**Background**

A university research group studies robotic harvesting. Fruit left under the trees spreads disease and is still picked up by hand. The group needs a mobile robot that drives along the orchard rows, finds fallen fruit, picks it up with an arm and carries it in a container. It also studies arm control, so each joint's drive must be open to its own software. Five robots are needed a year. This is a premium research tool: function and easy repair come before price.

**Goals**

- Pick up single fruits of 50 to 95 mm and up to 450 g, often wet and dirty, without crushing them.
- Reach fruit lying 300 to 600 mm outside the wheels on one side.
- Handle 1.2 kg at the tool, on top of gripper and sensors.
- Carry at least 45 litres and 20 kg of fruit in a container that comes off without tools.
- Drive at 3 m/s on level grass, climb 10°, and turn on the spot.
- Work for 90 minutes per charge.

**Constraints**

- Pass a 900 mm gate with the arm parked; at most 1 m long and 1.8 m high. Made ready for the van, at most 1.2 m high.
- At most 120 kg empty.
- At least 70 mm of ground clearance at rest; each wheel follows a 15 mm bump.
- The satellite antenna stands at least 1.4 m above the ground and survives a branch pulling on it with 50 N.
- Showers, wet grass, mud and dust.
- A stop within reach from behind and from the side away from the arm takes torque off wheels and arm, and leaves the computers running. No single failed channel may defeat it.
- A robot with a flat battery can be pushed home.
- The group's instruments fasten with M6 nuts in 8 mm slots, and must fit on top.

# The design

**Where the arm has to stand**

The pick strip and the gate fix the layout. An arm in the middle of the nose is the obvious place. With the hand pointing down, the wrist's pitch joint must stay about 323 mm above the ground. A shoulder at 496 mm and 724 mm of links then give √(724² − 173²) = 703 mm of horizontal reach. From the centreline that ends 412 mm outside the tyres, and I need 600. So the arm stands 290 mm off centre, in line with the tyres' outer faces, and the same links reach about 700 mm beyond them. At the near edge of the strip the elbow folds to about 125°, within its 158°.

From there the arm must also reach the bin, whose rim is at 820 mm. It can release fruit about 30 mm below the rim.

The arm's foot sits on one aluminium cross plate, 674 × 160 × 20 mm. A 70 N m peak bends the 142 mm between the last screw and the arm's axis by 1.4 mrad, about 1.3 mm at 900 mm; the screws and the main plate add to that. At 10 mm thick the plate would bend eight times as much. The deck's supports stand on the same plate.

**Wheels, turf and turning**

Steered wheels would spare the grass, but add four steering drives in the mud. I choose skid steering, with the wheelbase (458 mm) kept below the track (470 mm) so that the tyres can still push the vehicle round. I budget 90 kg, but the pieces add up to nearer 103 kg, so I size for 123 kg with fruit. That is 302 N a wheel. Turning at full grip takes, on average, 302 × 458/470 × 0.1175 = 35 N m. On a 10° slope, with a tenth of the weight as rolling drag, each wheel needs about 10 N m. Direct-drive hub motors of 20 N m, 40 peak, cover both without chains or gears in the dirt, but their active parts weigh 3.7 kg a wheel. Each has an 18 N m spring-applied brake.

A rigid chassis would lift a wheel at every tussock. Each wheel therefore hangs on a milled swing arm with a coil-over damper. On a 210 mm radius, 5° up and 3° down give 18 and 11 mm. The spring is fitted 5 mm short: 550 N on an 83 mm lever carries 217 N at the wheel, and the wheel's own 9 kg or so makes up the rest of the 302 N. The pivot pin is the critical piece. A 2.5 kN lengthwise knock on the tyre gives 2,500 × 0.21 = 525 N m, which is 345 MPa in a 25 mm pin. Hence tempered 42CrMo4, which yields at about 650, with a 2 mm root fillet.

The chassis is two folded 5 mm steel sides welded to 12 mm end plates. Steel takes the welds and the threads. The battery lies low between them on a tray that drops out downward.

**An arm the group can open**

A bought arm would save work but closes its joint drives. I build six joints from two sizes of one actuator: frameless motor, strain-wave gear, spring brake, two angle sensors and a drive board. The shoulder's pitch joint decides the large size. The arm held level needs an estimated 34 N m, and 1.2 kg at 1.007 m adds 12, so 46 N m. The motor gives 0.54 × 120 × 0.77 = 50 N m. The brake holds 0.7 × 121 = 85 N m. The small joints give 0.17 × 100 × 0.77 = 13 N m, against 3.3 N m from the payload at the wrist plus the hand's own weight. The gears' bearing rings have to be made to order, because stock ones are too wide for links this slim.

The links are hollow A356 sand castings with 3.4 mm walls, thickened to 6.2 at the mouths, which are bored for the actuators. Carbon shells would be lighter, but need moulds and bonded metal rings. Castings take simple patterns, which suits 25 links a year. They ask for draft, and for a bore deep enough that only the actuator's flange seats. The price is an arm of about 9 kg. Housings, caps and shafts are turned.

**Holding wet fruit**

A suction cup leaks on leaves and mud. Three ribbed silicone fingers curl under 100 kPa of air. They open to about 105 mm at the tips, and reach some 25 mm past the middle of a 95 mm fruit, so they can curl under it. Each gives 0.17 N m over 79 mm, about 2.2 N at the tip. Three make 6.5 N, but at 25 mm below the middle only 25/47.5 of that lifts, 3.4 N against the fruit's 4.4 N. Friction must carry the rest. The fingers are moulded; their holders are printed in PA12.

**Bin, deck and mast**

The bin is welded from 2 mm aluminium and holds 328 × 496 × 316 mm, or 51 litres. Its 30 mm vents are too small for the smallest fruit. It drops into four flared printed seats, and two toggle clamps hold it. The deck is 40 mm slot-8 profile, sawn and drilled, so instruments fasten in the left rail's outer slot and behind the bin.

A folded, welded box at the rear holds the vision computer, pump and valve. On it stands a 25 mm tube mast. A one-piece mast would not fit the van, so it splits at a clamp with a hand lever. A 5 mm brace under the box's roof leads the mast's load into the post. The body covers are vacuum-formed ASA with leaning walls for draft. The front one laps over a drained gutter in the rear one.

**Power, stopping and leads**

A 48 V, 15 Ah battery feeds the wheel drives at its own voltage, the arm at 24 V and the computers at 12 V. There are two stop buttons: one in the tail, 285 mm up, and one 840 mm up on the box's left wall, away from the arm. Each breaks two channels, and either channel alone removes torque and drops all ten brakes. The computers are fed ahead of the main relay. A selector frees the wheel brakes from the battery or from a rescue socket.

Joint wires run loose through the actuators' hollow shafts. The camera lead and air hose run outside in a conduit, with an 820 mm loop at the wrist and a clamp that keeps pull off the plug.

**Building and opening it**

Chassis and suspension come first, then hub motors, main plate, battery and electronics. The arm is built from the foot outward, each actuator being plugged in before it is seated. Then come the hand, the deck, the covers, the rear box and last the bin. For service, unplug the lidar, take out the cover's screws, lift the front cover 12 mm and slide it off. The fuses are then bare.

**Check against the brief**

- Fruit: size met, 105 mm open against 95, and 20° of curl closes the tips to 50. Grip on 450 g isn't shown: if wet fruit slips in the test, the fingers must get stronger. Bruising is to be tested; the first fruit falls about 280 mm onto a bare floor.
- Pick strip: met, reach about 700 mm against 600.
- 1.2 kg at the tool: not shown yet, as the 46 N m against 50 rests on an estimate. That is thin, so the finished arm is to be weighed, and lightened if it needs more.
- Bin: met, 51 litres, no tools; 200 N puts 22 MPa in the floor, against 65 at its welds.
- Speed: the motors' 1,460°/s gives 3.0 m/s on a round tyre. A loaded one flattens, so that is just missed, and the motors need a faster winding. Climbing and turning have the torque. All three are to be tested on wet grass, as is tipping with the arm out downhill.
- 90 minutes: to be tested. With 90% of 720 Wh used, the average may be 430 W. Driving at 3 m/s takes 360 W at the wheels alone, so the mix must be worked out.
- Gate: met, about 800 mm parked, measured over the arm's conduit. Length 857 mm over the door handle, height 1,590 mm: met.
- Van: met, below 1.1 m with the upper mast out, though the antenna lead's lowest tie must be cut first.
- Mass: about 103 kg by estimate, against 120; to be weighed.
- Clearance 78 mm, bump travel 18 mm: true only at 302 N on every wheel. The springs give 1 mm per 17 N, so the real wheel loads must be worked out and the springs matched. Fruit taller than 78 mm under the belly gets pushed along.
- Antenna: its base is at 1,568 mm, met. The 50 N pull puts 54 MPa in the tube, a third of its yield; the printed foot and clamp are to be tested.
- Weather: seals, drains and filter mats are in place; to be tested.
- Stop: met from the side away from the arm, missed from behind. The tail's button is low and lies under the box, and nobody should have to stoop for it beside a moving robot. Before release it must move up to the box's door, about level with the other. Its cable then needs a sealed way of its own into the box and past the leads inside, with slack for taking the door off; that run has still to be worked out. The circuit still needs a fault test.
- Flat battery: met only once there is a portable 48 V pack at the rescue socket, because the brakes need current to stay open. One comes with each robot, to be kept charged and carried out to it. The brakes take 4 × 10 = 40 W, so its 100 Wh last 2.5 hours, or 5 km at a slow 2 km/h.
- M6 slots: met behind the bin and along the deck's left side. On top, 84 mm are free between bin and box, but 52 at the bin's handle; the group must say whether its instruments fit. The arm sweeps close past the right side, and under the bin the slots are taken.

Four more points stay open. Raw castings pass the deck with only about 8 mm to spare. With the base joint at zero, the upper arm can strike the right bin clamp, so the clamp must move; until then software must keep it out. A hand could be crushed in either place, and the group may rewrite that software. Both stop buttons lie within the arm's reach, so a stop from outside it is missed. Before release the robot must get a radio stop that breaks both channels, also when its link drops. The receiver's place and supply, its contacts in the two channels and its range have still to be worked out. Nobody may come within the arm's reach until the arm stands braked. With both roll joints at their ends, the wrist lead would twist by 178 + 360 = 538°. At the 180° a metre that such cable allows, even the whole 2.66 m of conduit takes only 478°, and the 820 mm loop alone takes 148°. The controller must therefore keep the two angles, added without their signs, within 145°, and the conduit must be clamped at the wrist with both joints at zero. The model still has the tail's stop button low under the box, the right bin clamp in the upper arm's way and the slower winding in the wheel motors, and still lacks the radio stop and the portable 48 V pack.

design.py (build123d, millimetres) builds the pieces and their assembly, and ends with product, the parts list, where each made piece names the folder of its shop programs. Its other words: bodies: what moves as one, the first standing still; joins: how the copies of a body hold; joints: a tree, each at 0 in the pose drawn; stops: copies that meet at the end of a range; loops: pins that close a linkage; couples: gears, screws, belts and cables; rolls: how it runs on the floor; springs: their two ends; order: each copy with the way it comes from, and how far; show: about six seconds of the product at work; along: threaded on before the wire is fixed; bends: pressed aside as the other moves; carries: the load of its use; yearly: how many are made in a year; spec: the ratings, loads, sizes and flows of such a product; drives: what moves each axis; tools: tool points with their payload; harnesses: wires and cables with their ends, holds and runs, cut to length. Part 1 of 5:

FILE: design.py
"""Fallen-fruit collector: a skid-steered vehicle with a six-axis arm, a soft gripper, a bin and an antenna mast."""
from collections import defaultdict, namedtuple
from functools import cache
from math import atan2, cos, degrees, dist, pi, radians, sin, tan

from build123d import *


# ---- Wheels: hub sizes run along the axle, outward from the middle of the tyre
WHEELBASE, TRACK = 458, 470
TYRE_D, TYRE_W, LUGS, LUG_H, LUG_W, LUG_SLANT = 235, 112, 13, 9, 17, 30
AXLE_Z = TYRE_D / 2
RIM_D, RIM_BORE, RIM_HALF, RIM_PCD, RIM_SCREWS = 160, 136, 46, 148, 6
HUB_D, HUB_T = 176, 6
RIM_RIB, TYRE_GRIP, HUB_SEAT_GRIP = 2, 0.8, 0.025  # the magnet ring's stop, the tyre's stretch and squeeze a side, and P7 seats
HUB_BEARING_Z, HUB_BEARING = 32, (20, 42, 12)  # 6004, sealed, with C3 play for its tight seat
HUB_SEAL, HUB_SHIM = (20, 35, 7), (30, 41.8, 0.5)  # DIN 3760 and DIN 988
HUB_STATOR_D, HUB_STACK, STATOR_SEAT, STATOR_WEB, STATOR_POCKET = 118, 50, 25, 8, (21, 36)
HUB_BRAKE_R, HUB_BOSS, HUB_HEXAGON, HUB_HEXAGON_L = 58, 56, 51, 11.5
AXLE_D, AXLE_END, AXLE_BORE, AXLE_FLAT, AXLE_SCREWS = 20, -89, 10, 8.5, (-81, -67)
KEY_W, KEY_H, KEY_L, KEY_Z, KEY_DEPTH = 8, 7, 18, 13, 4  # DIN 6885
LEAD_SLOT_Z, LEAD_SLOT_L, STATOR_STOP, AXLE_COLLAR = -20, 20, -6, 29
MOTOR_LEAD_D, POTTING_L = 5.6, 20

# ---- Chassis and suspension
TUB_T, TUB_HALF_W, TUB_HALF_L, TUB_Z, TUB_LIP, TUB_SCREW_X, TRAY_T = 5, 97, 165, 89, 22, 117, 5
TUB_SCREWS = [(sx * TUB_SCREW_X, sy * y) for sx in (1, -1) for sy in (1, -1) for y in (100, 145)]
TRAY_SCREWS = [(sx * TUB_SCREW_X, y) for sx in (1, -1) for y in (-120, 0, 120)]
BULKHEAD_T, BULKHEAD_LAND = 12, 6
PIVOT, PIVOT_D, PIVOT_FILLET, PIVOT_COLLAR, PIVOT_FOOT, PIVOT_SPIGOT = (25, 105), 25, 2, 36, 46, 20
BUSH_D, BUSH_L, BUSH_RIM, BUSH_FLANGE = 28, 20, 35, 1.5  # ISO 3547
THRUST_WASHER, ROOT_WASHER, TIP_WASHER = (25, 44, 4), (13, 30, 6), (11, 34, 3)  # EN 14399-6, DIN 7349 and DIN 440
SWING_W, SWING_BOSS, SWING_END, SWING_SLOT, SWING_SLIT = 44, 22, 178, (122, 56, 16), 4
SWING_PLAY = 0.6  # end play of a swing arm on its pin
DAMPER_TOP, DAMPER_FOOT, DAMPER_EYE, DAMPER_BOLT, DAMPER_SLEEVE, BUFFER_L = (35, 190), (160, 142), 30, 10, 16, 9
DAMPER_L = dist(DAMPER_TOP, DAMPER_FOOT)
SPRING_D, SPRING_WIRE, SPRING_COILS, SPRING_FITTED, SPRING_FREE, SPRING_SEAT = 28, 5.5, 7.5, 78, 83, 26
DROOP, BUMP = -3, 5
BATTERY = (170, 290, 100)
BATTERY_SCREWS = [(sx * 60, sy * 120) for sx in (1, -1) for sy in (1, -1)]

# ---- Shelf, main plate and what stands on it
SHELF_Z, SHELF_T, SHELF_HALF, SHELF_HALF_W = 212, 20, 337, 80
SHELF_END = [(230, SHELF_HALF_W), (SHELF_HALF - 17, 56), (SHELF_HALF, 36)]
SHELF_SCREWS = [(sx * x, sy * 66) for sx in (1, -1) for sy in (1, -1) for x in (82, 148)]
SHELF_WINDOW = (170, 96)
PLATE_T, PLATE_BEND, TAB_Y, TAB_W, TAB_L, TAB_SCREW = 5, 7.5, (-120, 290), 26, 26, 30
PLATE_Z = SHELF_Z + PLATE_T
HATCH_Y, MOTOR_LEAD_X, GLAND, WIDE_GLAND, GROMMET_HOLE = 118, 114, 12, 16, 9
Case = namedtuple("Case", "w l h")  # a bought unit with a mounting ear at each end of its length
EAR, EAR_T = 6, 4
SERVO, COMPUTER, ROUTER = Case(46, 70, 28), Case(110, 160, 50), Case(44, 80, 25)
CONVERTER_24, CONVERTER_12 = Case(74, 100, 35), Case(40, 70, 25)
SERVO_AT = [(sx * 76, sy * 142, 0) for sx in (1, -1) for sy in (1, -1)]
PLATE_UNITS = {"Wheel drive": (SERVO, SERVO_AT), "Vehicle computer": (COMPUTER, [(0, 255, 90)]), "Router": (ROUTER, [(125, 0, 0)]),
               "Arm converter": (CONVERTER_24, [(0, -135, 0)]), "Logic converter": (CONVERTER_12, [(-125, 0, 0)])}
BOARD_T, BOARD_POST, TIE_MOUNT_H = 1.6, 14, 5
POWER_BOARD, POWER_HOLES = (190, 130), [(x, y) for x in (-90, 0, 90) for y in (-60, 60)]

# ---- Body cover
NOSE_Y, TAIL_Y, COVER_WALL, FLARE = -305, 375, 3, 13.5
# The front cover laps over a joggle of the rear one: first a land that guides it, then a gutter that holds the seal and drains down both flanks
SEAM_Y, LAP_Y, LAP_SCREW_Y, GUTTER_Y, SEAL_Y, SEAM_SEAL = 129, 82, 97, (116, 134), 117, (10, 5)
LAND, GUTTER = COVER_WALL + 0.8, COVER_WALL + 3.3  # below the skin; the land leaves room for the scatter of two formed walls
Hull = namedtuple("Hull", "setback end_half end_lean side_lean waist waist_lean brow slope top edge")
FENDER = Hull(0, 121, 3, 3, 176, 10, 319, 12.5, 372, 12)  # the nose leans back for draft
HOOD = Hull(5, 116, 4, 6, 168, 10, 323, 25, 400, 10)
LIDAR, LIDAR_Y, LIDAR_Z, LIDAR_SCREWS, LIDAR_SIDE_HOLES = (82, 60, 62), -230, 339, 50, [(22, 22), (22, 44)]
TAIL_HOLES = {"stop": (0, 285), "main": (-65, 285), "charge": (65, 285), "release": (-88, 247), "rescue": (88, 247)}
PANEL_HOLE = 22.3  # IEC 60947-5-1
BOX_LEADS = {"box network": 28, "box feed": 57, "box stop": 86}
# No lead passes the front cover, so it slides off once the lidar is unplugged, and bares the fuses and the plugs of the rear cover's leads
ROOF_HOLES = {"lidar": (112, 157), "stereo": (-105, 160), **{name: (x, 175) for name, x in BOX_LEADS.items()}}
SIDE_HOLE, ARM_FEED_D = (165, 292), 9
FAN, FAN_T, FAN_PITCH, FAN_HOLES, FAN_Z = 40, 10, 55, 32, 189
STRIP_W, STRIP_H, STRIP_T, STRIP_Y, STRIP_RETURN = 194, 44, 2, -236, (12, 22)
DUCT_DEPTH, DUCT_SLOT, DUCT_SCREW = 21, (150, 12), 88

# ---- Deck
RAIL, RAIL_SLOT, RAIL_LIP, RAIL_CORE, CAP_T = 40, 8.2, 4.3, 6.8, 4  # 40 x 40 profile, slot 8
DECK_W, DECK_FRONT, DECK_REAR, DECK_Z = 432, -266, 334, 490
RAIL_X, RAIL_Z = (DECK_W - RAIL) / 2, DECK_Z - RAIL / 2
SIDE_RAIL_L, CROSS_RAIL_L, POST_L = DECK_REAR - CAP_T - 3 - DECK_FRONT, DECK_W - 2 * RAIL, 363
CROSS_Y = (DECK_FRONT + RAIL / 2, DECK_REAR - RAIL / 2)
SUPPORT_T, SUPPORT_X, SUPPORT_TOP, SUPPORT_LIP = 4, 216, 176, 24
SUPPORT_WINDOW = [(34, 276), (82, 402)]
SUPPORT_FOOT_SCREW, SUPPORT_HEAD_SCREW = 55, 140
GUSSET, GUSSET_W, GUSSET_T, GUSSET_SCREW = 40, 28, 5, 22
CONDUIT_BLOCKS = {"rail": 215, "deck": 305}  # where the arm's conduit is anchored in the right rail's slot
STEREO, STEREO_Y, STEREO_SCREWS, STEREO_HANGERS = (170, 32, 30), -290, 36, 64

# ---- Bin
BIN_W, BIN_L, BIN_H, BIN_T, BIN_Z, BIN_LIP = 332, 500, 318, 2, 502, 12
VENT_D, VENT_STEP, VENT_TOP, VENT_PITCH, VENT_END_PITCH = 30, 35, 52, 90, 86
END_GAPS, SIDE_GAPS = {(2, 1)}, {(3, 1), (0, 2), (1, 2)}  # clusters left out: column, row
HANDLE_SPAN, HANDLE_DROP, HANDLE_OUT, HANDLE_H = 74, 25, 32, 18
SEAT_H, SEAT_L, SEAT_SCREW, SEAT_PLAY, SEAT_FLARE, SEAT_RAMP = 42, 20, 4, 1, 10, 16
RUNNER_UNDER, RUNNER_SCREWS = 22, (-160, 0, 160)
CLAMP_Y, CLAMP_PIVOT, CLAMP_SCREW, CLAMP_FOOT, PAD_L, PAD_SQUEEZE = -223, 54, 12, (24, 38), 9, 1.5  # the pads bear between the last vents and the corner

# ---- Rear box and mast
BOX_W, BOX_DEPTH, BOX_H, BOX_T, BOX_TOP = 396, 150, 450, 2, 890
BOX_Z = BOX_TOP - BOX_H / 2
BOX_SCREWS = [(-130, RAIL_Z - BOX_Z), (130, RAIL_Z - BOX_Z), (0, -60)]
BRACE_T, BRACE_W, BRACE_LEG, BRACE_SCREWS = 5, 80, 105, [(0, 120), (0, 160)]
PANEL, PANEL_T, PANEL_GAP = (330, 354), 5, 9
PANEL_SCREWS = [(sx * 152, sz * 164) for sx in (1, -1) for sz in (1, -1)]
PANEL_UNITS = {"Vision computer": (Case(110, 110, 60), [(70, 70, 0)]), "Satellite receiver": (Case(45, 60, 22), [(-70, 95, 0)]),
               "Air pump": (Case(45, 90, 45), [(10, -95, 0)]), "Air valve": (Case(26, 55, 32), [(85, -95, 0)])}
AIR_BOARD, AIR_HOLES, AIR_AT = (80, 60), [(x, y) for x in (-35, 35) for y in (-25, 25)], (-85, -60)
BOX_CLEAR = (BOX_W - 2 * BOX_T, BOX_H - 2 * BOX_T)
DOOR_FRAME, DOOR_EAVE, DOOR_GAP, DOOR_SEAL, DOOR_STOP = 20, 6, 2, 3, (7.1, 4)
LOUVRE, LOUVRE_HOLE, LOUVRE_AT = 80, 70, [(0, 160), (0, -160)]
BOX_ENTRY, BOX_SIDE_ENTRY, BOX_ROOF_ENTRY = 105, 175, 55
MAST_Y, MAST_D, MAST_WALL, MAST_JOINT, MAST_TOP = 425, 25, 1.5, 1033, 1560
MAST_FOOT_D, MAST_FOOT_H, MAST_FOOT_PCD, MAST_FLOOR, MAST_COLLAR = 80, 34, 50, 4, 5
MAST_CLAMP, MAST_SIGHT, MAST_STUD, MAST_LEVER, MAST_LEVER_DROOP = (56, 38, 42), (6, 14), 40, 26, 35
MAST_NUT_POCKET = (7.2, 5)  # across its flats, and deep
MAST_HEAD, ANTENNA, ANTENNA_CAP, ANTENNA_SCREWS = (42, 20, 8), (60, 22), 7, 70

# ---- Arm: joint sizes run along the axis from the joint's middle, output side positive
ARM_X, FOOT_H, SHOULDER_L, UPPER_L, FORE_L, WRIST_L, FLANGE_L = -290, 156, 128, 410, 208, 106, 61
POSE = (0, -60, 158, 5, -128, -21)
# The controller also keeps the links out of each other, the bin and its clamps, the tyres and the mast; the ranges are those of each joint by itself
LIMITS = (178, 130, 158, 178, 128, 360)
# Radii of skin, reducer, its output ring, flexspline, stator, brake, end shield and the leads' way through that; back: how far the longer reducer sets the motor back
Size = namedtuple("Size", "name r lip gear ring flex stator brake shield leads stack screw ratio back")
LARGE = Size("large", 46, 15, 35, 28.4, 21.3, 25, 24, 34, 26.5, 14, 3, 120, 3)
SMALL = Size("small", 38, 13, 27.5, 22.4, 17.4, 21.5, 16, 31, 19, 12, 2.5, 100, 0)
LINK_WALL, MOUTH_WALL, MOUTH_GAP, CORE_PRINT = 3.4, 6.2, 2, 30
MOUTH_DEPTHS = (21, 18.5)  # bored along a link, and sideways, past the housing's end so that only its flange seats
LINK_CROWN = 0.5
SEAT_IN, LIP_IN, SLEEVE_T, SLEEVE_GRIP = 4.5, 1.7, 1.5, 0.15  # bore and lip of a link below its skin
LIP_SCREW_Z, LIP_SCREWS = 7.5, (45, 90, 135, 225, 270, 315)
GEAR_Z, GEAR_END, GEAR_RING_END, GEAR_SCREWS, CAP_END = 9, 32.5, 21, 12, 36.5
HOUSING_END, STACK_END, WINDING, SHIELD_END, SHIELD_PILOT, LEAD_HOLE, LEAD_NOTCH = -15, 3.5, 2.5, -19, 25, 9, 6
ROTOR_BEARING, ROTOR_BEARING_Z = (15, 24, 5), (7, -17.5)  # 6802
SHAFT_ENDS, SHAFT_BORE, SHAFT_HUB, SHAFT_SEAT, SHAFT_COLLAR, CAM_Z, CAM_W = (-29, 29), 12, 14, 17.5, 20, 19, 7
BRAKE_END, BRAKE_HUB_END, BRAKE_EAR, BRAKE_EAR_T, BRAKE_SCREWS = -29, -25, 3.5, 2.5, (90, 270)
RING_END, BOARD_Z, BOARD_R, POST_R, POST_ANGLES = -31, -33, 31, 28, (30, 180, 330)
SEAL_CORD, SEAL_GROOVE = 2.62, 2.3  # AS568 section
BUS_IN, BUS_PINS, BUS_OUT, BUS_OUT_PITCH, BUS_HOLE, WIRE_HOLE = (-11, -11), (5, 1.9), (-20, -2), 3.6, 5.5, 1.45  # an XT30 in, soldered wires out
LEAD_R, PHASE_ANGLE, PHASE_PITCH, BRAKE_ANGLE = LARGE.leads, 145, 4.8, 225
TUBE_D, TUBE_BORE, TUBE_BUSH_L, OUTPUT_RING_D = 10, 8, 5, 16
SOCKET_H, SOCKET_FLOOR, FOOT_BORE, FOOT_PCD, FOOT_DOWEL, FOOT_PLUG_Z = 40, 8, 68, 80, 5, 80
PLUG_THREAD, PLUG_FACE, PLUG_FLAT, PLUG_WALL, PLUG_NOSE = 20, 43.5, 30, 6, 22  # an M23 socket on a milled flat
BOARD_FLATS = {60: 57, 90: 53.6, 120: 57}  # by their angle: they keep 2 mm from the raw inside of the wrist link
CONTROLLER_Z = SOCKET_FLOOR + SHIELD_END - BOARD_Z
CONDUIT_D, STRAP_T, STRAP_W, SHOULDER_EYE = 16.6, 1.5, 5, (-27, 49, 68)
TOOL_PCD, TOOL_SCREWS, TOOL_PILOT, TOOL_WALL = 49, 6, 25, 7

# A link's skin fans from one mouth to the other. Each row is a section: x, z on the inner outline,
# x, z on the back, half the width, and how full it is toward each (2 is round).
SHOULDER_ROWS = (
    (46, 0, -46, 0, 46, 2, 2), (46, 12, -46, 12, 46, 2, 2), (46, 30, -46, 22, 46, 2, 2), (46, 47, -46, 30, 46, 2, 2),
    (41, 52, -47, 38, 46, 2, 2), (18, 54, -48, 46, 44, 2, 2), (-10, 56, -49, 57, 41, 2.4, 2), (-19, 68, -53, 82, 39, 2.8, 2),
    (-21, 77, -57, 115, 42, 3, 2.8), (-21, 80, -57, 146, 45, 3.2, 3.2), (-20, 82, -55, 172, 46, 2.6, 2.3), (-18, 82, -39, 174, 46, 2, 2),
    (-14, 82, -22, 174, 46, 2, 2), (-8, 82, -8, 174, 46, 2, 2), (0, 82, 0, 174, 46, 2, 2))
UPPER_HALF = (
    (0, 46, 0, -46, 46, 2, 2), (-8, 46, -8, -46, 46, 2, 2), (-14, 46, -22, -46, 46, 2, 2), (-18, 46, -39, -46, 46, 2, 2),
    (-20, 46, -55, -44, 46, 2.6, 2.3), (-21, 48, -57, -16, 46, 2.6, 3.2), (-21, 51, -57, 17, 42, 2.7, 3.1), (-20, 60, -57, 49, 35, 2.6, 2.8),
    (-15, 85, -56, 82, 30, 2.4, 2.4), (-6, 120, -55, 120, 30, 2.3, 2.3), (-4, 160, -55, 160, 30, 2.2, 2.3), (-4, 205, -55, 205, 30, 2.2, 2.3))
UPPER_ROWS = UPPER_HALF + tuple((xa, UPPER_L - za, xb, UPPER_L - zb, *rest) for xa, za, xb, zb, *rest in UPPER_HALF[-2::-1])
FORE_ROWS = (
    (38, 0, -38, 0, 38, 2, 2), (38, 12, -38, 12, 38, 2, 2), (38, 30, -38, 22, 38, 2, 2), (38, 46, -38, 30, 38, 2, 2),
    (33, 51, -39, 38, 38, 2, 2), (15, 54, -39, 47, 36, 2, 2), (-8, 57, -40, 58, 33, 2.2, 2), (-16, 76, -43, 80, 30, 2.4, 2),
    (-16, 110, -48, 120, 31, 2.4, 2), (-19, 146, -54, 162, 37, 2.8, 2.3), (-21, 157, -57, 193, 43, 3, 2.9), (-21, 160, -57, 226, 45, 3.2, 3.2),
    (-20, 162, -55, 252, 46, 2.6, 2.3), (-18, 162, -39, 254, 46, 2, 2), (-14, 162, -22, 254, 46, 2, 2), (-8, 162, -8, 254, 46, 2, 2),
    (0, 162, 0, 254, 46, 2, 2))
WRIST_ROWS = (  # narrowed above the cup, so that J5 keeps its whole range
    (38, 0, -38, 0, 38, 2, 2), (38, 12, -38, 12, 38, 2, 2), (38, 27, -38, 22, 38, 2, 2), (38, 43, -38, 30, 33.5, 2.9, 2.7),
    (34, 51, -40, 37, 29, 2.4, 2.9), (15, 53, -41, 44, 28, 2, 2.7), (-7, 54, -43, 53, 29, 2.4, 2.4), (-17, 58, -47, 70, 31, 2.8, 2.2),
    (-19, 63, -52, 96, 35, 3, 2.5), (-19, 66, -52, 124, 37, 3, 3), (-18, 68, -48, 143, 38, 2.8, 2.2), (-16, 68, -34, 144, 38, 2, 2),
    (-12, 68, -20, 144, 38, 2, 2), (-7, 68, -7, 144, 38, 2, 2), (0, 68, 0, 144, 38, 2, 2))

# ---- Hand: heights from the tool flange
HAND_D, HAND_T, HAND_NECK, HAND_H, HOLDER_SCREWS = 60, 6, 38, 20, (7, 14)
FINGER_ANGLES, FINGER_R, FINGER_Z, FINGER_SPLAY = (270, 30, 150), 49, 77, 10
FINGER_L, FINGER_ROOT, RIB_PITCH, RIB_DEPTH, FINGER_WALL = 79, 13, 11, 2.5, 2.5
RIB_RADII, FINGER_BELLY, SOLE_T, FINGER_CURL = (14, 13.5, 12.5, 11.5, 10.5, 9.5), 7, 3, 45
HOLDER_W, HOLDER_T, HOLDER_SEAT, HOLDER_FOOT, HOLDER_BACK, NIPPLE_D, NIPPLE_L = 28, 6, 11, 10, 14, 7, 27
ROOT_R, ROOT_L, ROOT_SQUEEZE, BARBS = 10.5, 7, 0.5, (-3.5, 2, 7.5)  # the finger's D-shaped root, and its squeeze a side in the holder
CAMERA, CAMERA_ANGLE, CAMERA_R, CAMERA_Z, CAMERA_SCREWS = (60, 60, 77), 236, 63, -60, (32, 24)
MANIFOLD, MANIFOLD_ANGLE, MANIFOLD_R, MANIFOLD_Z = (19, 54, 30), 296, 48, -65
MANIFOLD_SCREWS, MANIFOLD_INLET, MANIFOLD_OUTLETS = [(-16, -8), (0, -8)], -8, (-20, -8)
COLLAR_Z, COLLAR_T, COLLAR_SCREWS, KNOB = (-45, -25), 5, (5, 150), (22, 22)
WING_T, CAMERA_PLUG = 6, (18, -10)
STAY_T, STAY_AT, STAY_LEAN, STAY_CLAMP, STAY_SCREWS, STAY_GRIP = 8, (72, -80), 45, (6, 34, 12), 25, 0.4  # the conduit's clamp behind the camera

# ---- Standard parts
BEARING_GRIP = 0.01  # ground k5 journals and M7 seats, each against a shoulder
PITCH = {2.5: 0.45, 3: 0.5, 4: 0.7, 5: 0.8, 6: 1, 8: 1.25, 10: 1.5, 12: 1.75}
GLAND_PITCH = 1.5  # EN 60423
CLEAR = {2.5: 2.9, 3: 3.4, 4: 4.5, 5: 5.5, 6: 6.6, 8: 9}  # ISO 273
HEADS = {"ISO4762": {2.5: (4.5, 2.5, 2), 3: (5.5, 3, 2.5), 4: (7, 4, 3), 5: (8.5, 5, 4), 6: (10, 6, 5), 8: (13, 8, 6), 12: (18, 12, 10)},
         "ISO7380": {2.5: (4.7, 1.35, 1.5), 3: (5.7, 1.65, 2), 4: (7.6, 2.2, 2.5), 5: (9.5, 2.75, 3), 6: (10.5, 3.3, 4), 8: (14, 4.4, 5), 10: (17.5, 5.5, 6)},
         "ISO10642": {3: (6.72, 1.86, 2)}, "TAPPING": {2.9: (5.5, 2.4, 2), 3.5: (6.7, 2.6, 2.5)}}


# ======== Features that many pieces share ========
LOW = (Align.CENTER, Align.CENTER, Align.MIN)
UP, DOWN = (0, 0, 1), (0, 0, -1)


def polar(r, angle, z=0):
    return (r * cos(radians(angle)), r * sin(radians(angle)), z)


def around(count, first=0):
    return [first + 360 * k / count for k in range(count)]


def chamfered(section):
    """The corners (r, z) of a turned section; a third number chamfers that corner."""
    corners = []
    for before, corner, after in zip(section[-1:] + section[:-1], section, section[1:] + section[:1]):
        for other in (before, after) if len(corner) == 3 else (None,):
            share = corner[2] / dist(corner[:2], other[:2]) if other else 0
            corners.append(tuple(a + share * (b - a) for a, b in zip(corner[:2], other or corner)))
    return corners


def turned(section, mode=Mode.ADD):
    """Revolves a section about z."""
    with BuildSketch(Plane.XZ) as sketch:
        Polygon(*chamfered(section), align=None)
    revolve(sketch.sketch, Axis.Z, mode=mode)


def ring(bore, outside, z0, z1, edge=0.3):
    """The section of a plain ring with broken edges."""
    return [(d / 2, z, edge) if d and edge else (d / 2, z) for d, z in ((bore, z0), (outside, z0), (outside, z1), (bore, z1))]


def block(x0, x1, y0, y1, z0, z1, mode=Mode.ADD):
    with Locations(((x0 + x1) / 2, (y0 + y1) / 2, (z0 + z1) / 2)):
        Box(abs(x1 - x0), abs(y1 - y0), abs(z1 - z0), mode=mode)


def rod(at, along, d, length, mode=Mode.ADD):
    with Locations(Plane(at, z_dir=along).location):
        Cylinder(d / 2, length, align=LOW, mode=mode)


def drilled(at, along, d, depth, **more):
    return {"at": tuple(at), "along": tuple(along), "d": d, "depth": depth, **more}


def tapped(at, along, size, depth, pitch=None):
    pitch = pitch or PITCH[size]
    return drilled(at, along, round(size - pitch, 1 if size > 10 else 2), depth + 2 * pitch, tap=size, tap_depth=depth, pitch=pitch)


def drill(holes):
    """Cuts holes with their drill points, threads and countersinks."""
    tools = []
    for hole in holes:
        r, wide, depth = hole["d"] / 2, hole.get("tap", hole.get("ream", hole["d"])) / 2, hole["depth"]
        mouth, full = hole.get("countersink", 0) / 2 or wide, hole.get("tap_depth", depth - 0.5)
        corners = [(0, -1), (mouth, -1)] + ([(mouth, 0), (wide, mouth - wide)] if mouth > wide else [])
        corners += ([(wide, full), (r, full)] if wide > r else []) + [(r, depth), (0, depth + r / tan(radians(59)))]
        with BuildPart() as tool:
            turned(corners)
        tools.append(Plane(hole["at"], z_dir=hole["along"]).location * tool.part)
    add(tools, mode=Mode.SUBTRACT)


Sheet = namedtuple("Sheet", "t face flanges radius", defaults=[(), 0])  # bent at that inside radius, or at one thickness
Flange = namedtuple("Flange", "at toward width angle face flanges", defaults=[()])


def leaf(width, length, holes=()):
    """A flange's flat, with its holes (x, y, d); y runs away from the bend."""
    with BuildSketch() as sketch:
        Rectangle(width, length, align=(Align.CENTER, Align.MIN))
        for x, y, d in holes:
            with Locations((x, y)):
                Circle(d / 2, mode=Mode.SUBTRACT)
    return sketch.sketch


def fold(sheet, frame=Location()):
    """Extrudes a sheet's face, and adds each flange with its bend."""
    extrude(frame * sheet.face, sheet.t, dir=Plane(frame).z_dir)
    for flange in sheet.flanges:
        root = frame * Pos(*flange.at) * Rot(0, 0, flange.toward - 90)
        radius = sheet.radius or sheet.t
        centre = sheet.t + radius if flange.angle > 0 else -radius
        with BuildSketch(Plane(root * Rot(90, 0, 0))) as edge:
            Rectangle(flange.width, sheet.t, align=(Align.CENTER, Align.MIN))
        hinge = Axis((root * Pos(0, 0, centre)).position, Plane(root).x_dir * flange.angle)
        revolve(edge.sketch, hinge, abs(flange.angle))
        fold(Sheet(sheet.t, flange.face, flange.flanges, radius), root * Pos(0, 0, centre) * Rot(flange.angle, 0, 0) * Pos(0, 0, -centre))


# ======== Standard parts ========
@cache
def make_screw(name):
    kind, size = name.split()
    d, length = map(float, size.lstrip("M").split("x"))
    head, high, key = HEADS[kind][d]
    top = 0 if kind == "ISO10642" else high
    shapes = {"ISO4762": [(d / 2, 0), (head / 2, 0), (head / 2, high, d / 10)], "ISO10642": [(d / 2, -high), (head / 2, 0)]}
    dome = [(d / 2, 0), (head / 2, 0), (head / 2, high / 5), (head * 0.4, high * 0.65), (head / 4, high)]
    with BuildPart() as screw:
        turned([(0, -length), (d / 2, -length, d / 10), *shapes.get(kind, dome), (0, top)])
        with BuildSketch(Plane.XY.offset(top)):
            RegularPolygon(key / 2, 6, major_radius=False)
        extrude(amount=-d / 3, mode=Mode.SUBTRACT)
    return screw.part


@cache
def make_nut(d, flats, high):
    with BuildPart() as nut:
        with BuildSketch():
            RegularPolygon(flats / 2, 6, major_radius=False)
            Circle(d / 2, mode=Mode.SUBTRACT)
        extrude(amount=high)
    return nut.part


@cache
def make_ring(bore, outside, width, edge=0.3):
    """Washers, spacers, seals and pins."""
    with BuildPart() as part:
        turned(ring(bore, outside, 0, width, edge))
    return part.part


@cache
def make_race(bearing, outer):
    bore, outside, width = bearing
    r, seat = bore / 2 + 0.16 * (outside - bore) + 0.05 * outer, (outside if outer else bore) / 2
    with BuildPart() as race:
        turned([(seat, 0, 0.3), (r, 0), (r, 0.3 * width), (r + 0.5, width / 2), (r, 0.7 * width), (r, width), (seat, width, 0.3)][::-1 if outer else 1])
    return race.part


@cache
def make_slot_nut():
    """Its origin lies on the profile's face."""
    with BuildPart() as nut:
        with BuildSketch(Plane.YZ):
            half = [(3.9, -2), (3.9, -RAIL_LIP), (6.8, -RAIL_LIP), (6.8, -7.5), (4, -10.5)]
            Polygon(*half[::-1], *[(-y, z) for y, z in half], align=None)
        extrude(amount=9, both=True)
        rod((0, 0, 0), DOWN, 6, 12, Mode.SUBTRACT)
    return nut.part


@cache
def make_grommet(wall, hole):
    """Its origin lies on the outer face of the wall."""
    with BuildPart() as grommet:
        r, bore = hole / 2, hole - 6
        turned([(bore / 2, -wall - 2), (r + 1.5, -wall - 2, 1), (r + 1.5, -wall), (r, -wall), (r, 0), (r + 2.5, 0), (r + 2.5, 2.5, 1), (bore / 2, 2.5)])
    return grommet.part


@cache
def make_gland(d, bore):
    """Its thread points to -z; the cap squeezes the seal onto the cable."""
    with BuildPart() as gland:
        r, high = d / 2, 22
        turned([(bore / 2, -8), (r, -8, 0.5), (r, 5.5), (r + 2.4, 5.5), (r + 2.4, high - 5), (r, high), (bore / 2, high)])
        add(make_nut(d, d + 3, 3.5))
    return gland.part


@cache
def make_tie_mount():
    """The bundle lies along its y."""
    with BuildPart() as mount:
        Box(19, 19, 1.5, align=LOW)
        Box(7, 10, TIE_MOUNT_H, align=LOW)
        block(-4, 4, -2.7, 2.7, 1.5, 3.6, Mode.SUBTRACT)
    return mount.part


@cache
def make_tie_block():
    """A tie mount whose sprung hammer foot grips the lips of a rail's slot, which runs along its y."""
    with BuildPart() as mount:
        add(make_tie_mount())
        with BuildSketch(Plane.XZ):
            neck = RAIL_SLOT / 2 - 0.1
            half = [(neck, 0), (neck, -RAIL_LIP), (7.5, -RAIL_LIP), (7.5, -RAIL_LIP - 3)]
            Polygon(*half[::-1], *[(-x, z) for x, z in half], align=None)
        extrude(amount=neck, both=True)
    return mount.part


def ears(case):
    return [Pos(0, side * (case.l / 2 + EAR)) for side in (1, -1)]


@cache
def make_case(case):
    """A bought unit on its base plate, with upright ribs along both sides."""
    with BuildPart() as unit:
        Box(case.w, case.l, case.h, align=LOW)
        fillet(unit.edges().filter_by(Axis.Z), 3)
        chamfer(unit.edges().group_by(Axis.Z)[-1], 1)
        Box(case.w - 8, case.l + 4 * EAR, EAR_T, align=LOW)
        with Locations(*ears(case)):
            Hole(CLEAR[4] / 2)
        with Locations((0, 0, case.h / 2)), GridLocations(case.w, 8, 2, int(case.l / 8) - 2):
            Box(4, 4, case.h - 10, mode=Mode.SUBTRACT)
    return unit.part


def make_board(size, holes):
    with BuildPart() as board:
        with BuildSketch():
            Rectangle(*size)
            with Locations(*holes):
                Circle(1.6, mode=Mode.SUBTRACT)
        extrude(amount=BOARD_T)
    return board.part


def make_power_board():
    return make_board(POWER_BOARD, POWER_HOLES)


def make_air_board():
    return make_board(AIR_BOARD, AIR_HOLES)


# ======== Wheels ========
@cache
def make_tyre():
    """A carcass with slanted bars that start at its middle, left and right in turn. At its free size: it is stretched over the rim and squeezed between the covers."""
    r, half = TYRE_D / 2, TYRE_W / 2

    def flank(radius, z):
        y = (z - half / 2) * tan(radians(LUG_SLANT))
        return Vector((radius ** 2 - (abs(y) + LUG_W / 2) ** 2) ** 0.5, y - LUG_W / 2, z)

    with BuildPart() as bar:
        outline = [(r - 16, -6), (r, -3), (r, 22), (r - 3, half - 13), (r - 7, half - 4), (r - 14, half), (r - 21, half), (r - 24, half - 6)]
        extrude(Face(Wire.make_polygon([flank(*corner) for corner in outline])), LUG_W, dir=(0, 1, 0))
    with BuildPart() as tyre:
        with BuildSketch(Plane.XZ):
            crown, side = r - LUG_H, half - 2
            wall = [(RIM_D / 2 - TYRE_GRIP, RIM_HALF + TYRE_GRIP), (HUB_D / 2 + 0.5, RIM_HALF + TYRE_GRIP), (HUB_D / 2 + 3, side), (crown - 8, side), (crown - 3, side - 8), (crown, 25)]
            Polygon(*[(x, -z) for x, z in wall], *wall[::-1], align=None)
        revolve(axis=Axis.Z)
        add([Rot(0, 0, angle) * (bar.part.mirror(Plane.XY) if k % 2 else bar.part) for k, angle in enumerate(around(2 * LUGS, 4))])
    return tyre.part


RIM_SECTION = ring(RIM_BORE, RIM_D, -RIM_HALF, RIM_HALF, 0.8) + [
    (RIM_BORE / 2 - rib, -HUB_STACK / 2 - behind) for rib, behind in ((0, 0), (RIM_RIB, 0), (RIM_RIB, 2 * RIM_RIB), (0, 2 * RIM_RIB))]
RIM_HOLES = [tapped(polar(RIM_PCD / 2, a, side * RIM_HALF), (0, 0, -side), 5, 12) for side in (1, -1) for a in around(RIM_SCREWS)]
HUB_COVER_HOLES = [drilled(polar(RIM_PCD / 2, a, RIM_HALF + HUB_T), DOWN, CLEAR[5], HUB_T + 1) for a in around(RIM_SCREWS)]


@cache
def make_rim():
    """The tyre's seat has a straight knurl, DIN 82 RAA 1.6, over its width."""
    with BuildPart() as rim:
        turned(RIM_SECTION)
        drill(RIM_HOLES)
    return rim.part


def hub_cover_section(sealed):
    """The inner cover holds the lip seal; the outer one is closed, and holds the shim that sets the end float."""
    face, seat = RIM_HALF + HUB_T, HUB_BEARING[1] / 2 - HUB_SEAT_GRIP / 2
    floor = HUB_BEARING_Z + HUB_BEARING[2] + (0 if sealed else HUB_SHIM[2])
    middle = [(HUB_SEAL[1] / 2, face, 0.5)] if sealed else [(0, face), (0, floor + 3), (HUB_SEAL[1] / 2, floor + 3)]
    return [(seat, HUB_BEARING_Z, 0.5), (HUB_BOSS / 2, HUB_BEARING_Z, 1), (HUB_BOSS / 2, RIM_HALF - 2), (RIM_BORE / 2 - 0.02, RIM_HALF - 2, 0.5), (RIM_BORE / 2 - 0.02, RIM_HALF),
            (HUB_D / 2, RIM_HALF, 0.5), (HUB_D / 2, face, 1), *middle, (HUB_SEAL[1] / 2, floor), (seat, floor)]


@cache
def make_hub_cover(sealed):
    with BuildPart() as cover:
        turned(hub_cover_section(sealed))
        if not sealed:  # the brake's disc floats on a hexagon
            with BuildSketch(Plane.XY.offset(HUB_BEARING_Z)):
                Circle(HUB_BOSS)
                RegularPolygon(HUB_HEXAGON / 2, 6, major_radius=False, mode=Mode.SUBTRACT)
            extrude(amount=HUB_HEXAGON_L, mode=Mode.SUBTRACT)
        drill(HUB_COVER_HOLES)
    return cover.part


AXLE_TIP = HUB_BEARING_Z + HUB_BEARING[2]
AXLE_SHANK = (AXLE_D - 0.02) / 2  # g6: the bearings' inner rings stand still under the load, and slide on
AXLE_SECTION = [(0, AXLE_END), (AXLE_SHANK, AXLE_END, 1), (AXLE_SHANK, -HUB_BEARING_Z), (STATOR_SEAT / 2, -HUB_BEARING_Z, 0.5), (STATOR_SEAT / 2, STATOR_STOP - 3),
                (AXLE_COLLAR / 2, STATOR_STOP - 3), (AXLE_COLLAR / 2, STATOR_STOP), (STATOR_SEAT / 2, STATOR_STOP), (STATOR_SEAT / 2, HUB_BEARING_Z, 0.5),
                (AXLE_SHANK, HUB_BEARING_Z), (AXLE_SHANK, AXLE_TIP, 1), (0, AXLE_TIP)]
AXLE_HOLES = [drilled((0, 0, AXLE_END), UP, AXLE_BORE, LEAD_SLOT_Z - AXLE_END)]


@cache
def make_axle():
    """Hollow at its inner end, with a slot beside the stator's hub that lets the motor's cable in. The pinch bolts lie on its flat."""
    with BuildPart() as axle:
        turned(AXLE_SECTION)
        drill(AXLE_HOLES)
        for z, length, width, floor in ((KEY_Z, KEY_L, KEY_W, STATOR_SEAT / 2 - KEY_DEPTH), (LEAD_SLOT_Z, LEAD_SLOT_L, AXLE_BORE - 1, -2)):
            with BuildSketch(Plane.YZ.offset(floor)), Locations((0, z)):
                SlotOverall(length, width, rotation=90)
            extrude(amount=STATOR_SEAT, mode=Mode.SUBTRACT)
        block(AXLE_FLAT, AXLE_D, -AXLE_D, AXLE_D, AXLE_SCREWS[0] - 5, AXLE_SCREWS[1] + 5, Mode.SUBTRACT)
    return axle.part


@cache
def make_key():
    with BuildPart() as key:
        with BuildSketch(Plane.YZ):
            SlotOverall(KEY_L - 0.2, KEY_W - 0.02, rotation=90)
        extrude(amount=KEY_H)
    return key.part


HUB_BRAKE_HOLES = [tapped(polar(sum(STATOR_POCKET) / 2, a, STATOR_WEB / 2), UP, 4, 10) for a in around(4, 45)]
HUB_BRAKE_LEAD = polar(sum(STATOR_POCKET) / 2, 0, STATOR_WEB / 2)


@cache
def make_hub_stator():
    with BuildPart() as stator:
        half, r, web, (hub, yoke) = HUB_STACK / 2, HUB_STATOR_D / 2, STATOR_WEB / 2, STATOR_POCKET
        side = [(STATOR_SEAT / 2 - 0.02, half, 0.5), (hub, half), (hub, web), (yoke, web), (yoke, half), (yoke + 3, half), (yoke + 3, half + 9, 3),
                (r - 3, half + 9, 3), (r - 3, half), (r, half)]
        turned([(x, STATOR_STOP if k < 2 else -z, *edge) for k, (x, z, *edge) in enumerate(side)] + side[::-1])
        block(0, STATOR_SEAT / 2 - KEY_DEPTH + KEY_H + 0.2, -KEY_W / 2, KEY_W / 2, -half, half, Mode.SUBTRACT)
        for at in [hole["at"] for hole in HUB_BRAKE_HOLES] + [HUB_BRAKE_LEAD]:
            rod(at, DOWN, CLEAR[4], STATOR_WEB, Mode.SUBTRACT)
    return stator.part


@cache
def make_hub_brake():
    """Its magnet lies in the stator's pocket; without current its springs clamp the disc."""
    with BuildPart() as brake:
        (hub, yoke), z, bore = STATOR_POCKET, HUB_BEARING_Z, HUB_BOSS / 2 + 3
        turned([(hub + 0.1, STATOR_WEB / 2, 0.5), (yoke - 0.1, STATOR_WEB / 2, 0.5), (yoke - 0.1, z + 3), (HUB_BRAKE_R, z + 3), (HUB_BRAKE_R, z + 11), (bore, z + 11),
                (bore, z + 8.1), (HUB_BRAKE_R - 3, z + 8.1), (HUB_BRAKE_R - 3, z + 5.9), (bore, z + 5.9), (bore, z - 1), (hub + 0.1, z - 1)])
        drill(HUB_BRAKE_HOLES)
    return brake.part


@cache
def make_hub_brake_disc():
    with BuildPart() as disc:
        turned(ring(0, HUB_BOSS + 5, HUB_BEARING_Z + 1, HUB_BEARING_Z + 10))
        turned(ring(0, 2 * HUB_BRAKE_R - 7, HUB_BEARING_Z + 6, HUB_BEARING_Z + 8, 0))
        with BuildSketch():
            RegularPolygon(HUB_HEXAGON / 2 + 0.05, 6, major_radius=False)
            Circle(HUB_BOSS / 2 + 0.2, mode=Mode.INTERSECT)
        extrude(amount=RIM_HALF, mode=Mode.SUBTRACT)
    return disc.part


# ======== Suspension and chassis ========
AXLE_MOUTH = TRACK / 2 + AXLE_END
SWING_BELLY = AXLE_Z - 22
PINCH_BOLTS = [drilled((TRACK / 2 + z, -SWING_W / 2, AXLE_Z - AXLE_FLAT - 4), (0, 1, 0), 8.4, SWING_W / 2 + 5) for z in AXLE_SCREWS]
SWING_HOLES = [*PINCH_BOLTS, *[tapped(Vector(hole["at"]) + (0, SWING_W, 0), (0, -1, 0), 8, SWING_W / 2 - 2) for hole in PINCH_BOLTS],
               *[tapped((DAMPER_FOOT[0], side * SWING_W / 2, DAMPER_FOOT[1]), (0, -side, 0), DAMPER_BOLT, SWING_W / 2 + 1) for side in (1, -1)],
               drilled((SWING_END, 0, AXLE_Z), (-1, 0, 0), AXLE_D - 0.3, SWING_END - AXLE_MOUTH + 0.5, ream=AXLE_D, countersink=AXLE_D + 1)]


def swing_arm_outline():
    (x, z), top = PIVOT, DAMPER_FOOT[1] + 12
    with BuildSketch() as outline:
        with BuildLine():
            Polyline((x, z - SWING_BOSS), (x + 30, z - SWING_BOSS), (x + 60, SWING_BELLY), (SWING_END, SWING_BELLY), (SWING_END, top), (AXLE_MOUTH, top),
                     (AXLE_MOUTH - 40, z + SWING_BOSS), (x, z + SWING_BOSS))
            ThreePointArc((x, z + SWING_BOSS), (x - SWING_BOSS, z), (x, z - SWING_BOSS))
        make_face()
        fillet(outline.vertices().filter_by(lambda v: x + 1 < v.X < SWING_END - 1), 20)
        fillet(outline.vertices().group_by(Axis.X)[-1], 4)
    return outline.sketch


@cache
def make_swing_arm():
    with BuildPart() as arm:
        extrude(Plane.XZ * swing_arm_outline(), SWING_W / 2, both=True)
        rod((PIVOT[0], -SWING_W / 2, PIVOT[1]), (0, 1, 0), BUSH_D, SWING_W, Mode.SUBTRACT)
        with BuildSketch(Plane.XY.offset(AXLE_Z - 7)), Locations((SWING_SLOT[0], 0)):
            SlotOverall(*SWING_SLOT[1:])
        extrude(amount=60, mode=Mode.SUBTRACT)
        with BuildSketch(Plane.XY.offset(AXLE_Z - 6)):
            SlotCenterPoint((SWING_END, 0), (SWING_SLOT[0], 0), SWING_SLIT)
        extrude(amount=-30, mode=Mode.SUBTRACT)
        drill(SWING_HOLES)
    return arm.part


BULKHEAD_Y = TUB_HALF_L + BULKHEAD_T
POST_SHOULDER = (WHEELBASE - SWING_W) / 2 - BUSH_FLANGE - THRUST_WASHER[2] - BULKHEAD_Y - SWING_PLAY / 2
POST_END = POST_SHOULDER + THRUST_WASHER[2] + SWING_W + 2 * BUSH_FLANGE + SWING_PLAY
PIN_ROOT = (PIVOT_D / 2 - 0.03, POST_SHOULDER)
PIVOT_POST_SECTION = [(0, 1 - BULKHEAD_T), (PIVOT_SPIGOT / 2 - 0.03, 1 - BULKHEAD_T, 0.5), (PIVOT_SPIGOT / 2 - 0.03, 0), (PIVOT_FOOT / 2, 0, 0.5), (PIVOT_FOOT / 2, 6),
                      (PIVOT_COLLAR / 2, 11), (PIVOT_COLLAR / 2, POST_SHOULDER, 0.5), PIN_ROOT, (PIN_ROOT[0], POST_END, 1), (0, POST_END)]
PIVOT_POST_HOLES = [tapped((0, 0, 1 - BULKHEAD_T), UP, 12, 31), tapped((0, 0, POST_END), DOWN, 10, 19)]


@cache
def make_pivot_post():
    """A knock of 2.5 kN on the tyre bends the pin with 345 MPa, half of what the tempered bar yields at; the wide foot takes that moment off the bolt."""
    with BuildPart() as post:
        turned(PIVOT_POST_SECTION)
        fillet(post.edges().filter_by(GeomType.CIRCLE).sort_by_distance((PIN_ROOT[0], 0, PIN_ROOT[1]))[0], PIVOT_FILLET)
        drill(PIVOT_POST_HOLES)
    return post.part


@cache
def make_thrust_washer():
    """Its chamfer clears the fillet at the pin's root."""
    bore, outside, t = THRUST_WASHER
    with BuildPart() as washer:
        turned([(bore / 2, 0, PIVOT_FILLET + 0.2), (outside / 2, 0, 0.8), (outside / 2, t), (bore / 2, t)])
    return washer.part


@cache
def make_pivot_bush():
    with BuildPart() as bush:
        r = (BUSH_D + 0.06) / 2
        turned([(PIVOT_D / 2, -BUSH_L), (r, -BUSH_L, 0.3), (r, 0), (BUSH_RIM / 2, 0), (BUSH_RIM / 2, BUSH_FLANGE), (PIVOT_D / 2, BUSH_FLANGE, 0.4)])
    return bush.part


def damper_eye(z):
    """The bolt clamps a steel sleeve, on which the eye turns."""
    rod((0, 0.2 - DAMPER_EYE / 2, z), (0, 1, 0), 20, DAMPER_EYE - 0.4)
    rod((0, 5 - DAMPER_EYE / 2, z), (0, 1, 0), 24, DAMPER_EYE - 10)
    rod((0, -DAMPER_EYE / 2, z), (0, 1, 0), DAMPER_SLEEVE + 0.06, DAMPER_EYE, Mode.SUBTRACT)


def damper_stroke(angle):
    """How much longer the damper is when its arm has swung up by that angle."""
    x, z = DAMPER_FOOT[0] - PIVOT[0], DAMPER_FOOT[1] - PIVOT[1]
    c, s, _ = polar(1, angle)
    return dist(DAMPER_TOP, (PIVOT[0] + x * c - z * s, PIVOT[1] + x * s + z * c)) - DAMPER_L


PISTON = (55, 61)


@cache
def make_damper():
    with BuildPart() as damper:
        low, high = PISTON[0] + damper_stroke(BUMP), PISTON[1] + damper_stroke(DROOP)
        turned([(0, 0), (6, 0), (6, 12), (8.2, 14), (8.2, SPRING_SEAT - 4), (SPRING_D / 2, SPRING_SEAT - 4), (SPRING_D / 2, SPRING_SEAT), (8.2, SPRING_SEAT),
                (8.2, 88, 1), (3.05, 88), (3.05, high), (7, high), (7, low), (0, low)])
        damper_eye(0)
    return damper.part


@cache
def make_damper_rod():
    with BuildPart() as piston:
        seat = SPRING_SEAT + SPRING_FITTED
        turned([(0, PISTON[0]), (6.95, PISTON[0]), (6.95, PISTON[1]), (3, PISTON[1]), (3, seat - 3), (8.2, seat - 3), (8.2, seat), (SPRING_D / 2, seat),
                (SPRING_D / 2, seat + 4), (6, seat + 8), (6, DAMPER_L), (0, DAMPER_L)])
        damper_eye(DAMPER_L)
    return piston.part


@cache
def make_spring():
    with BuildPart() as spring:
        turned(ring(SPRING_D - 2 * SPRING_WIRE, SPRING_D, 0, SPRING_FITTED, 0))
    return spring.part


def chassis_side_sheet():
    """A channel with a notch for the shelf; y is up, and z points outward."""
    low, high, lip = TUB_Z + 2 * TUB_T, SHELF_Z - 2 * TUB_T, TUB_HALF_L - SHELF_HALF_W - 1
    with BuildSketch() as web:
        add(Pos(0, low) * leaf(2 * TUB_HALF_L, high - low))
        with Locations((0, SHELF_Z)):
            RectangleRounded(2 * SHELF_HALF_W + 2, 2 * SHELF_T + 2, 2, mode=Mode.SUBTRACT)
    lips = [Flange((end * (TUB_HALF_L - lip / 2), high), 90, lip, 90, leaf(lip, TUB_LIP)) for end in (1, -1)]
    return Sheet(TUB_T, web.sketch, [*lips, Flange((0, low), 270, 2 * TUB_HALF_L, 90, leaf(2 * TUB_HALF_L, TUB_LIP))])


CHASSIS_SIDE_HOLES = [tapped((y, z, x - TUB_HALF_W + TUB_T), (0, sense, 0), 5, TUB_T + 2)
                      for screws, z, sense in ((TUB_SCREWS, SHELF_Z, -1), (TRAY_SCREWS, TUB_Z, 1)) for x, y in screws if x > 0]


@cache
def make_chassis_side():
    with BuildPart() as side:
        fold(chassis_side_sheet())
        drill(CHASSIS_SIDE_HOLES)
    return side.part


def battery_tray_sheet():
    """The chassis' floor: it comes off downward with the battery on it."""
    with BuildSketch() as tray:
        RectangleRounded(2 * (TUB_HALF_W + TUB_T + TUB_LIP), 2 * TUB_HALF_L - 2, 5)
        for spots, d in ((BATTERY_SCREWS, CLEAR[6]), (TRAY_SCREWS, CLEAR[5] + 0.5)):
            with Locations(*spots):
                Circle(d / 2, mode=Mode.SUBTRACT)
    return Sheet(TRAY_T, tray.sketch)


def make_battery_tray():
    with BuildPart() as tray:
        fold(battery_tray_sheet())
    return tray.part

def bulkhead_sheet():
    low = TUB_Z - TRAY_T - BULKHEAD_LAND
    with BuildSketch() as plate, Locations((0, low)):
        RectangleRounded(2 * (TUB_HALF_W + BULKHEAD_LAND), SHELF_Z - 1 - low, 8, align=(Align.CENTER, Align.MIN))
    return Sheet(BULKHEAD_T, plate.sketch)


BULKHEAD_HOLES = [hole for side in (1, -1) for hole in (
    drilled((side * PIVOT[0], PIVOT[1], BULKHEAD_T), DOWN, PIVOT_SPIGOT - 0.3, BULKHEAD_T + 2, ream=PIVOT_SPIGOT, countersink=PIVOT_SPIGOT + 1.2),
    tapped((side * DAMPER_TOP[0], DAMPER_TOP[1], BULKHEAD_T), DOWN, DAMPER_BOLT, BULKHEAD_T + 3))]


@cache
def make_bulkhead():
    with BuildPart() as bulkhead:
        fold(bulkhead_sheet())
        drill(BULKHEAD_HOLES)
    return bulkhead.part


BATTERY_HOLES = [tapped((x, y, 0), UP, 6, 10) for x, y in BATTERY_SCREWS]


def make_battery():
    with BuildPart() as battery:
        Box(*BATTERY, align=LOW)
        fillet(battery.edges(), 5)
        drill(BATTERY_HOLES)
    return battery.part


def unit_holes(units, top):
    """Tapped holes for the ears of the units on a plate."""
    return [tapped((Pos(x, y, top) * Rot(0, 0, turn) * ear).position, DOWN, 4, top + 2) for case, spots in units.values() for x, y, turn in spots for ear in ears(case)]


DUCT_Y = STRIP_Y + DUCT_DEPTH - 3 - DUCT_SLOT[1] / 2


def on_side(side, y, z):
    """A place on the cover's flank; its z points outward."""
    x = FENDER.waist - (z - SHELF_Z) * tan(radians(FENDER.waist_lean))
    return Pos(side * x, y, z) * Rot(0, side * (90 - FENDER.waist_lean), 0)


def on_tail(name):
    x, z = TAIL_HOLES[name]
    return Pos(x, TAIL_Y - (z - SHELF_Z) * tan(radians(FENDER.end_lean)), z) * Rot(FENDER.end_lean - 90, 0, 0)


Tab = namedtuple("Tab", "x y toward lean grip")  # on the covers' lower edge; grip: what its screw clamps
FLARE_LEAN = degrees(atan2(tan(radians(FENDER.side_lean)) * cos(radians(FLARE)), 1))
TABS = [Tab(FENDER.waist, LAP_SCREW_Y, 0, FENDER.waist_lean, LAND + COVER_WALL),
        *[Tab(FENDER.end_half + abs(tip - y) * tan(radians(FLARE)), y, end * FLARE, FLARE_LEAN, COVER_WALL) for y, tip, end in zip(TAB_Y, (NOSE_Y, TAIL_Y), (-1, 1))]]
TABS += [tab._replace(x=-tab.x, toward=180 - tab.toward) for tab in TABS]


def cover_screw(tab):
    return Pos(tab.x, tab.y, SHELF_Z) * Rot(0, 0, tab.toward) * Pos(-TAB_SCREW * tan(radians(tab.lean)), 0, TAB_SCREW) * Rot(0, 90 - tab.lean, 0)


def main_plate_sheet():
    """The drives' heat sink, with a tab for each of the covers' screws; the fans' air leaves round its edge."""
    gap, flanges = COVER_WALL + 3, []
    end, waist = FENDER.end_half - gap, FENDER.waist - gap
    run = gap + (waist - end) / tan(radians(FLARE))
    edge = [(end, NOSE_Y + gap), (waist, NOSE_Y + run), (waist, TAIL_Y - run), (end, TAIL_Y - gap)]
    with BuildSketch() as plate:
        Polygon(*edge, *[(-x, y) for x, y in edge[::-1]], align=None)
        fillet(plate.vertices(), 10)
        for tab in TABS:
            inset = (tab.grip + (PLATE_T + PLATE_BEND) * (1 + sin(radians(tab.lean)))) / cos(radians(tab.lean))
            root = Pos(tab.x, tab.y) * Rot(0, 0, tab.toward) * Pos(-inset, 0)
            with Locations(root * Pos(-PLATE_T, 0)):
                Rectangle(2 * inset, TAB_W + 2 * PLATE_T, align=(Align.MIN, Align.CENTER), mode=Mode.SUBTRACT)
                Rectangle(PLATE_T, TAB_W, align=(Align.MIN, Align.CENTER))
            flanges.append(Flange(tuple(root.position)[:2], tab.toward, TAB_W, 90 + tab.lean, leaf(TAB_W, TAB_L)))
        with Locations(*[(side * FENDER.waist, LAP_SCREW_Y) for side in (1, -1)]):  # the gutter drips past the plate
            Rectangle(2 * (GUTTER + gap + 1), TAIL_Y, align=(Align.CENTER, Align.MIN), mode=Mode.SUBTRACT)
        with Locations((0, HATCH_Y)):
            RectangleRounded(84, 56, 10, mode=Mode.SUBTRACT)
        with Locations((0, DUCT_Y)):
            RectangleRounded(*DUCT_SLOT, 3, mode=Mode.SUBTRACT)
        for spots, d in ((TUB_SCREWS, CLEAR[5] + 0.5), (SHELF_SCREWS, CLEAR[6]), ([(DUCT_SCREW, DUCT_Y), (-DUCT_SCREW, DUCT_Y)], 4)):
            with Locations(*spots):
                Circle(d / 2, mode=Mode.SUBTRACT)
    return Sheet(PLATE_T, plate.sketch, flanges, PLATE_BEND)


def grid(pitches, middle=(0, 0)):
    return [(middle[0] + sx * pitches[0] / 2, middle[1] + sy * pitches[1] / 2) for sx in (1, -1) for sy in (1, -1)]


MAIN_PLATE_HOLES = [*unit_holes(PLATE_UNITS, PLATE_T), *[drilled((x, y, PLATE_T), DOWN, 4.2, PLATE_T + 1) for x, y in POWER_HOLES],
                    *[tapped((x, y, PLATE_T), DOWN, GLAND, PLATE_T + 3, GLAND_PITCH) for x, y in grid((2 * MOTOR_LEAD_X, WHEELBASE))],
                    *[tapped(at.position - (0, 0, SHELF_Z), -Plane(at).z_dir, 4, PLATE_T + 2) for at in (cover_screw(tab) * Pos(0, 0, -tab.grip) for tab in TABS)]]


def make_main_plate():
    with BuildPart() as plate:
        fold(main_plate_sheet())
        drill(MAIN_PLATE_HOLES)
    return plate.part


# ======== Body ========
def faceted(facets, edge, inset):
    """A body behind planes (point, outward normal), all set in by inset, with rounded edges."""
    with BuildPart() as body:
        block(-300, 300, -500, 500, SHELF_Z - 40, 470)
        for point, normal in facets:
            split(bisect_by=Plane(point, z_dir=normal).offset(-inset), keep=Keep.BOTTOM)
        fillet(body.edges().filter_by(lambda e: SHELF_Z - 39 < e.center().Z < 469), edge - inset)
    return body.part


def hull_facets(hull):
    def slant(angle):
        return tan(radians(angle))

    facets = [((0, 0, hull.top), UP)] + [((side * hull.waist, 0, SHELF_Z), (side, 0, slant(hull.waist_lean))) for side in (1, -1)]
    for end, y in ((-1, NOSE_Y + hull.setback), (1, TAIL_Y - hull.setback)):
        facets += [((0, y, SHELF_Z), (0, end, slant(hull.end_lean))), ((0, y, hull.brow), (0, end * slant(hull.slope), 1))]
        facets += [((side * hull.end_half, y, SHELF_Z), (side, end * slant(FLARE), slant(hull.side_lean))) for side in (1, -1)]
    return facets


@cache
def cover_body(inset=0):
    """Fenders and raised hood, with a level seat for the lidar; set in by the wall it is the room inside."""
    seat = [((0, 0, LIDAR_Z), DOWN), ((0, LIDAR_Y + LIDAR[1] / 2 + 6, LIDAR_Z), (0, 1, -0.2)), ((0, NOSE_Y - 20, 0), (0, -1, 0)),
            *[((side * (LIDAR[0] / 2 + 5), 0, LIDAR_Z), (side, 0, -0.1)) for side in (1, -1)]]
    with BuildPart() as body:
        add(faceted(hull_facets(FENDER), FENDER.edge, inset))
        add(faceted(hull_facets(HOOD), HOOD.edge, inset))
        add(faceted(seat, 4, -inset), mode=Mode.SUBTRACT)
        fillet(body.edges(Select.NEW), 5 - inset)
    return body.part


def seam_section(sunk, wall=0):
    """The body's section at the seam, sunk that far under its skin; less its wall it is the room inside."""
    def flank(hull, z):
        return hull.waist - (z - SHELF_Z) * tan(radians(hull.waist_lean)) - inset / cos(radians(hull.waist_lean)), z

    inset = sunk + wall
    half = [flank(FENDER, SHELF_Z - 50), flank(FENDER, FENDER.top - inset), flank(HOOD, FENDER.top - inset), flank(HOOD, HOOD.top - inset)]
    with BuildSketch() as section:
        Polygon(*half, *[(-x, z) for x, z in half[::-1]], align=None)
        for corner, radius in ((half[1], min(FENDER.edge - sunk, 9.4)), (half[3], HOOD.edge - sunk)):
            fillet(section.vertices().filter_by(lambda v: dist((abs(v.X), v.Y), corner) < 0.01), max(radius, COVER_WALL + 2) - wall)
    return section.sketch


@cache
def joggled_body(wall=0):
    """The rear cover's body, set in for land and gutter; less its wall it is the room inside."""
    ramp, shift = GUTTER - LAND, wall * tan(pi / 8)
    stations = [(0, LAND), (GUTTER_Y[0] - ramp - shift, LAND), (GUTTER_Y[0] - shift, GUTTER), (GUTTER_Y[1] + shift, GUTTER), (GUTTER_Y[1] + GUTTER + 2 + shift, -2), (WHEELBASE, -2)]
    with BuildPart() as body:
        loft([Plane.XZ.offset(-y) * seam_section(sunk, wall) for y, sunk in stations], ruled=True)
        add(cover_body(wall), mode=Mode.INTERSECT)
    return body.part


COVERS = {-1: (cover_body, SEAM_Y), 1: (joggled_body, LAP_Y)}  # front and rear: the body, and the place of its trimmed edge
COVER_ENTRIES = {**{name: Pos(x, y, HOOD.top) for name, (x, y) in ROOF_HOLES.items()}, "arm": on_side(-1, *SIDE_HOLE)}
WIDE_ENTRIES = {"stereo": "Split gland", "arm": "Wide gland"}
LIDAR_HOLES = [tapped((side * LIDAR_SCREWS / 2, 0, 0), UP, 4, 9) for side in (1, -1)]
COVER_HOLES = [drilled(at.position, -Plane(at).z_dir, d, LAND + COVER_WALL + 2) for at, d in (
    *[(cover_screw(tab), CLEAR[4]) for tab in TABS], *[(at, (WIDE_GLAND if name in WIDE_ENTRIES else GLAND) + 0.5) for name, at in COVER_ENTRIES.items()],
    *[(on_tail(name), PANEL_HOLE) for name in TAIL_HOLES], *[(Pos(hole["at"][0], LIDAR_Y, LIDAR_Z), CLEAR[4]) for hole in LIDAR_HOLES])]


def cover_holes(end):
    return [hole for hole in COVER_HOLES if end * (hole["at"][1] - COVERS[end][1]) > 0]


def make_cover(end):
    """The front (-1) or rear (1) cover; each slides off lengthwise under the deck, the front one lifted off the seal."""
    body, edge = COVERS[end]
    with BuildPart() as cover:
        add(body())
        add(body(COVER_WALL), mode=Mode.SUBTRACT)
        block(-DECK_W, DECK_W, edge, end * WHEELBASE, SHELF_Z + 0.5, DECK_Z, Mode.INTERSECT)
        drill(cover_holes(end))
    return cover.part


def make_seam_seal():
    """At its free size: the front cover squeezes it by a third."""
    with BuildPart() as seal:
        with BuildSketch(Plane.XZ.offset(-SEAL_Y)):
            add(seam_section(GUTTER))
            offset(amount=SEAM_SEAL[1])
            add(seam_section(GUTTER), mode=Mode.SUBTRACT)
        extrude(amount=-SEAM_SEAL[0])
        split(bisect_by=Plane.XY.offset(SHELF_Z + 0.5))
    return seal.part
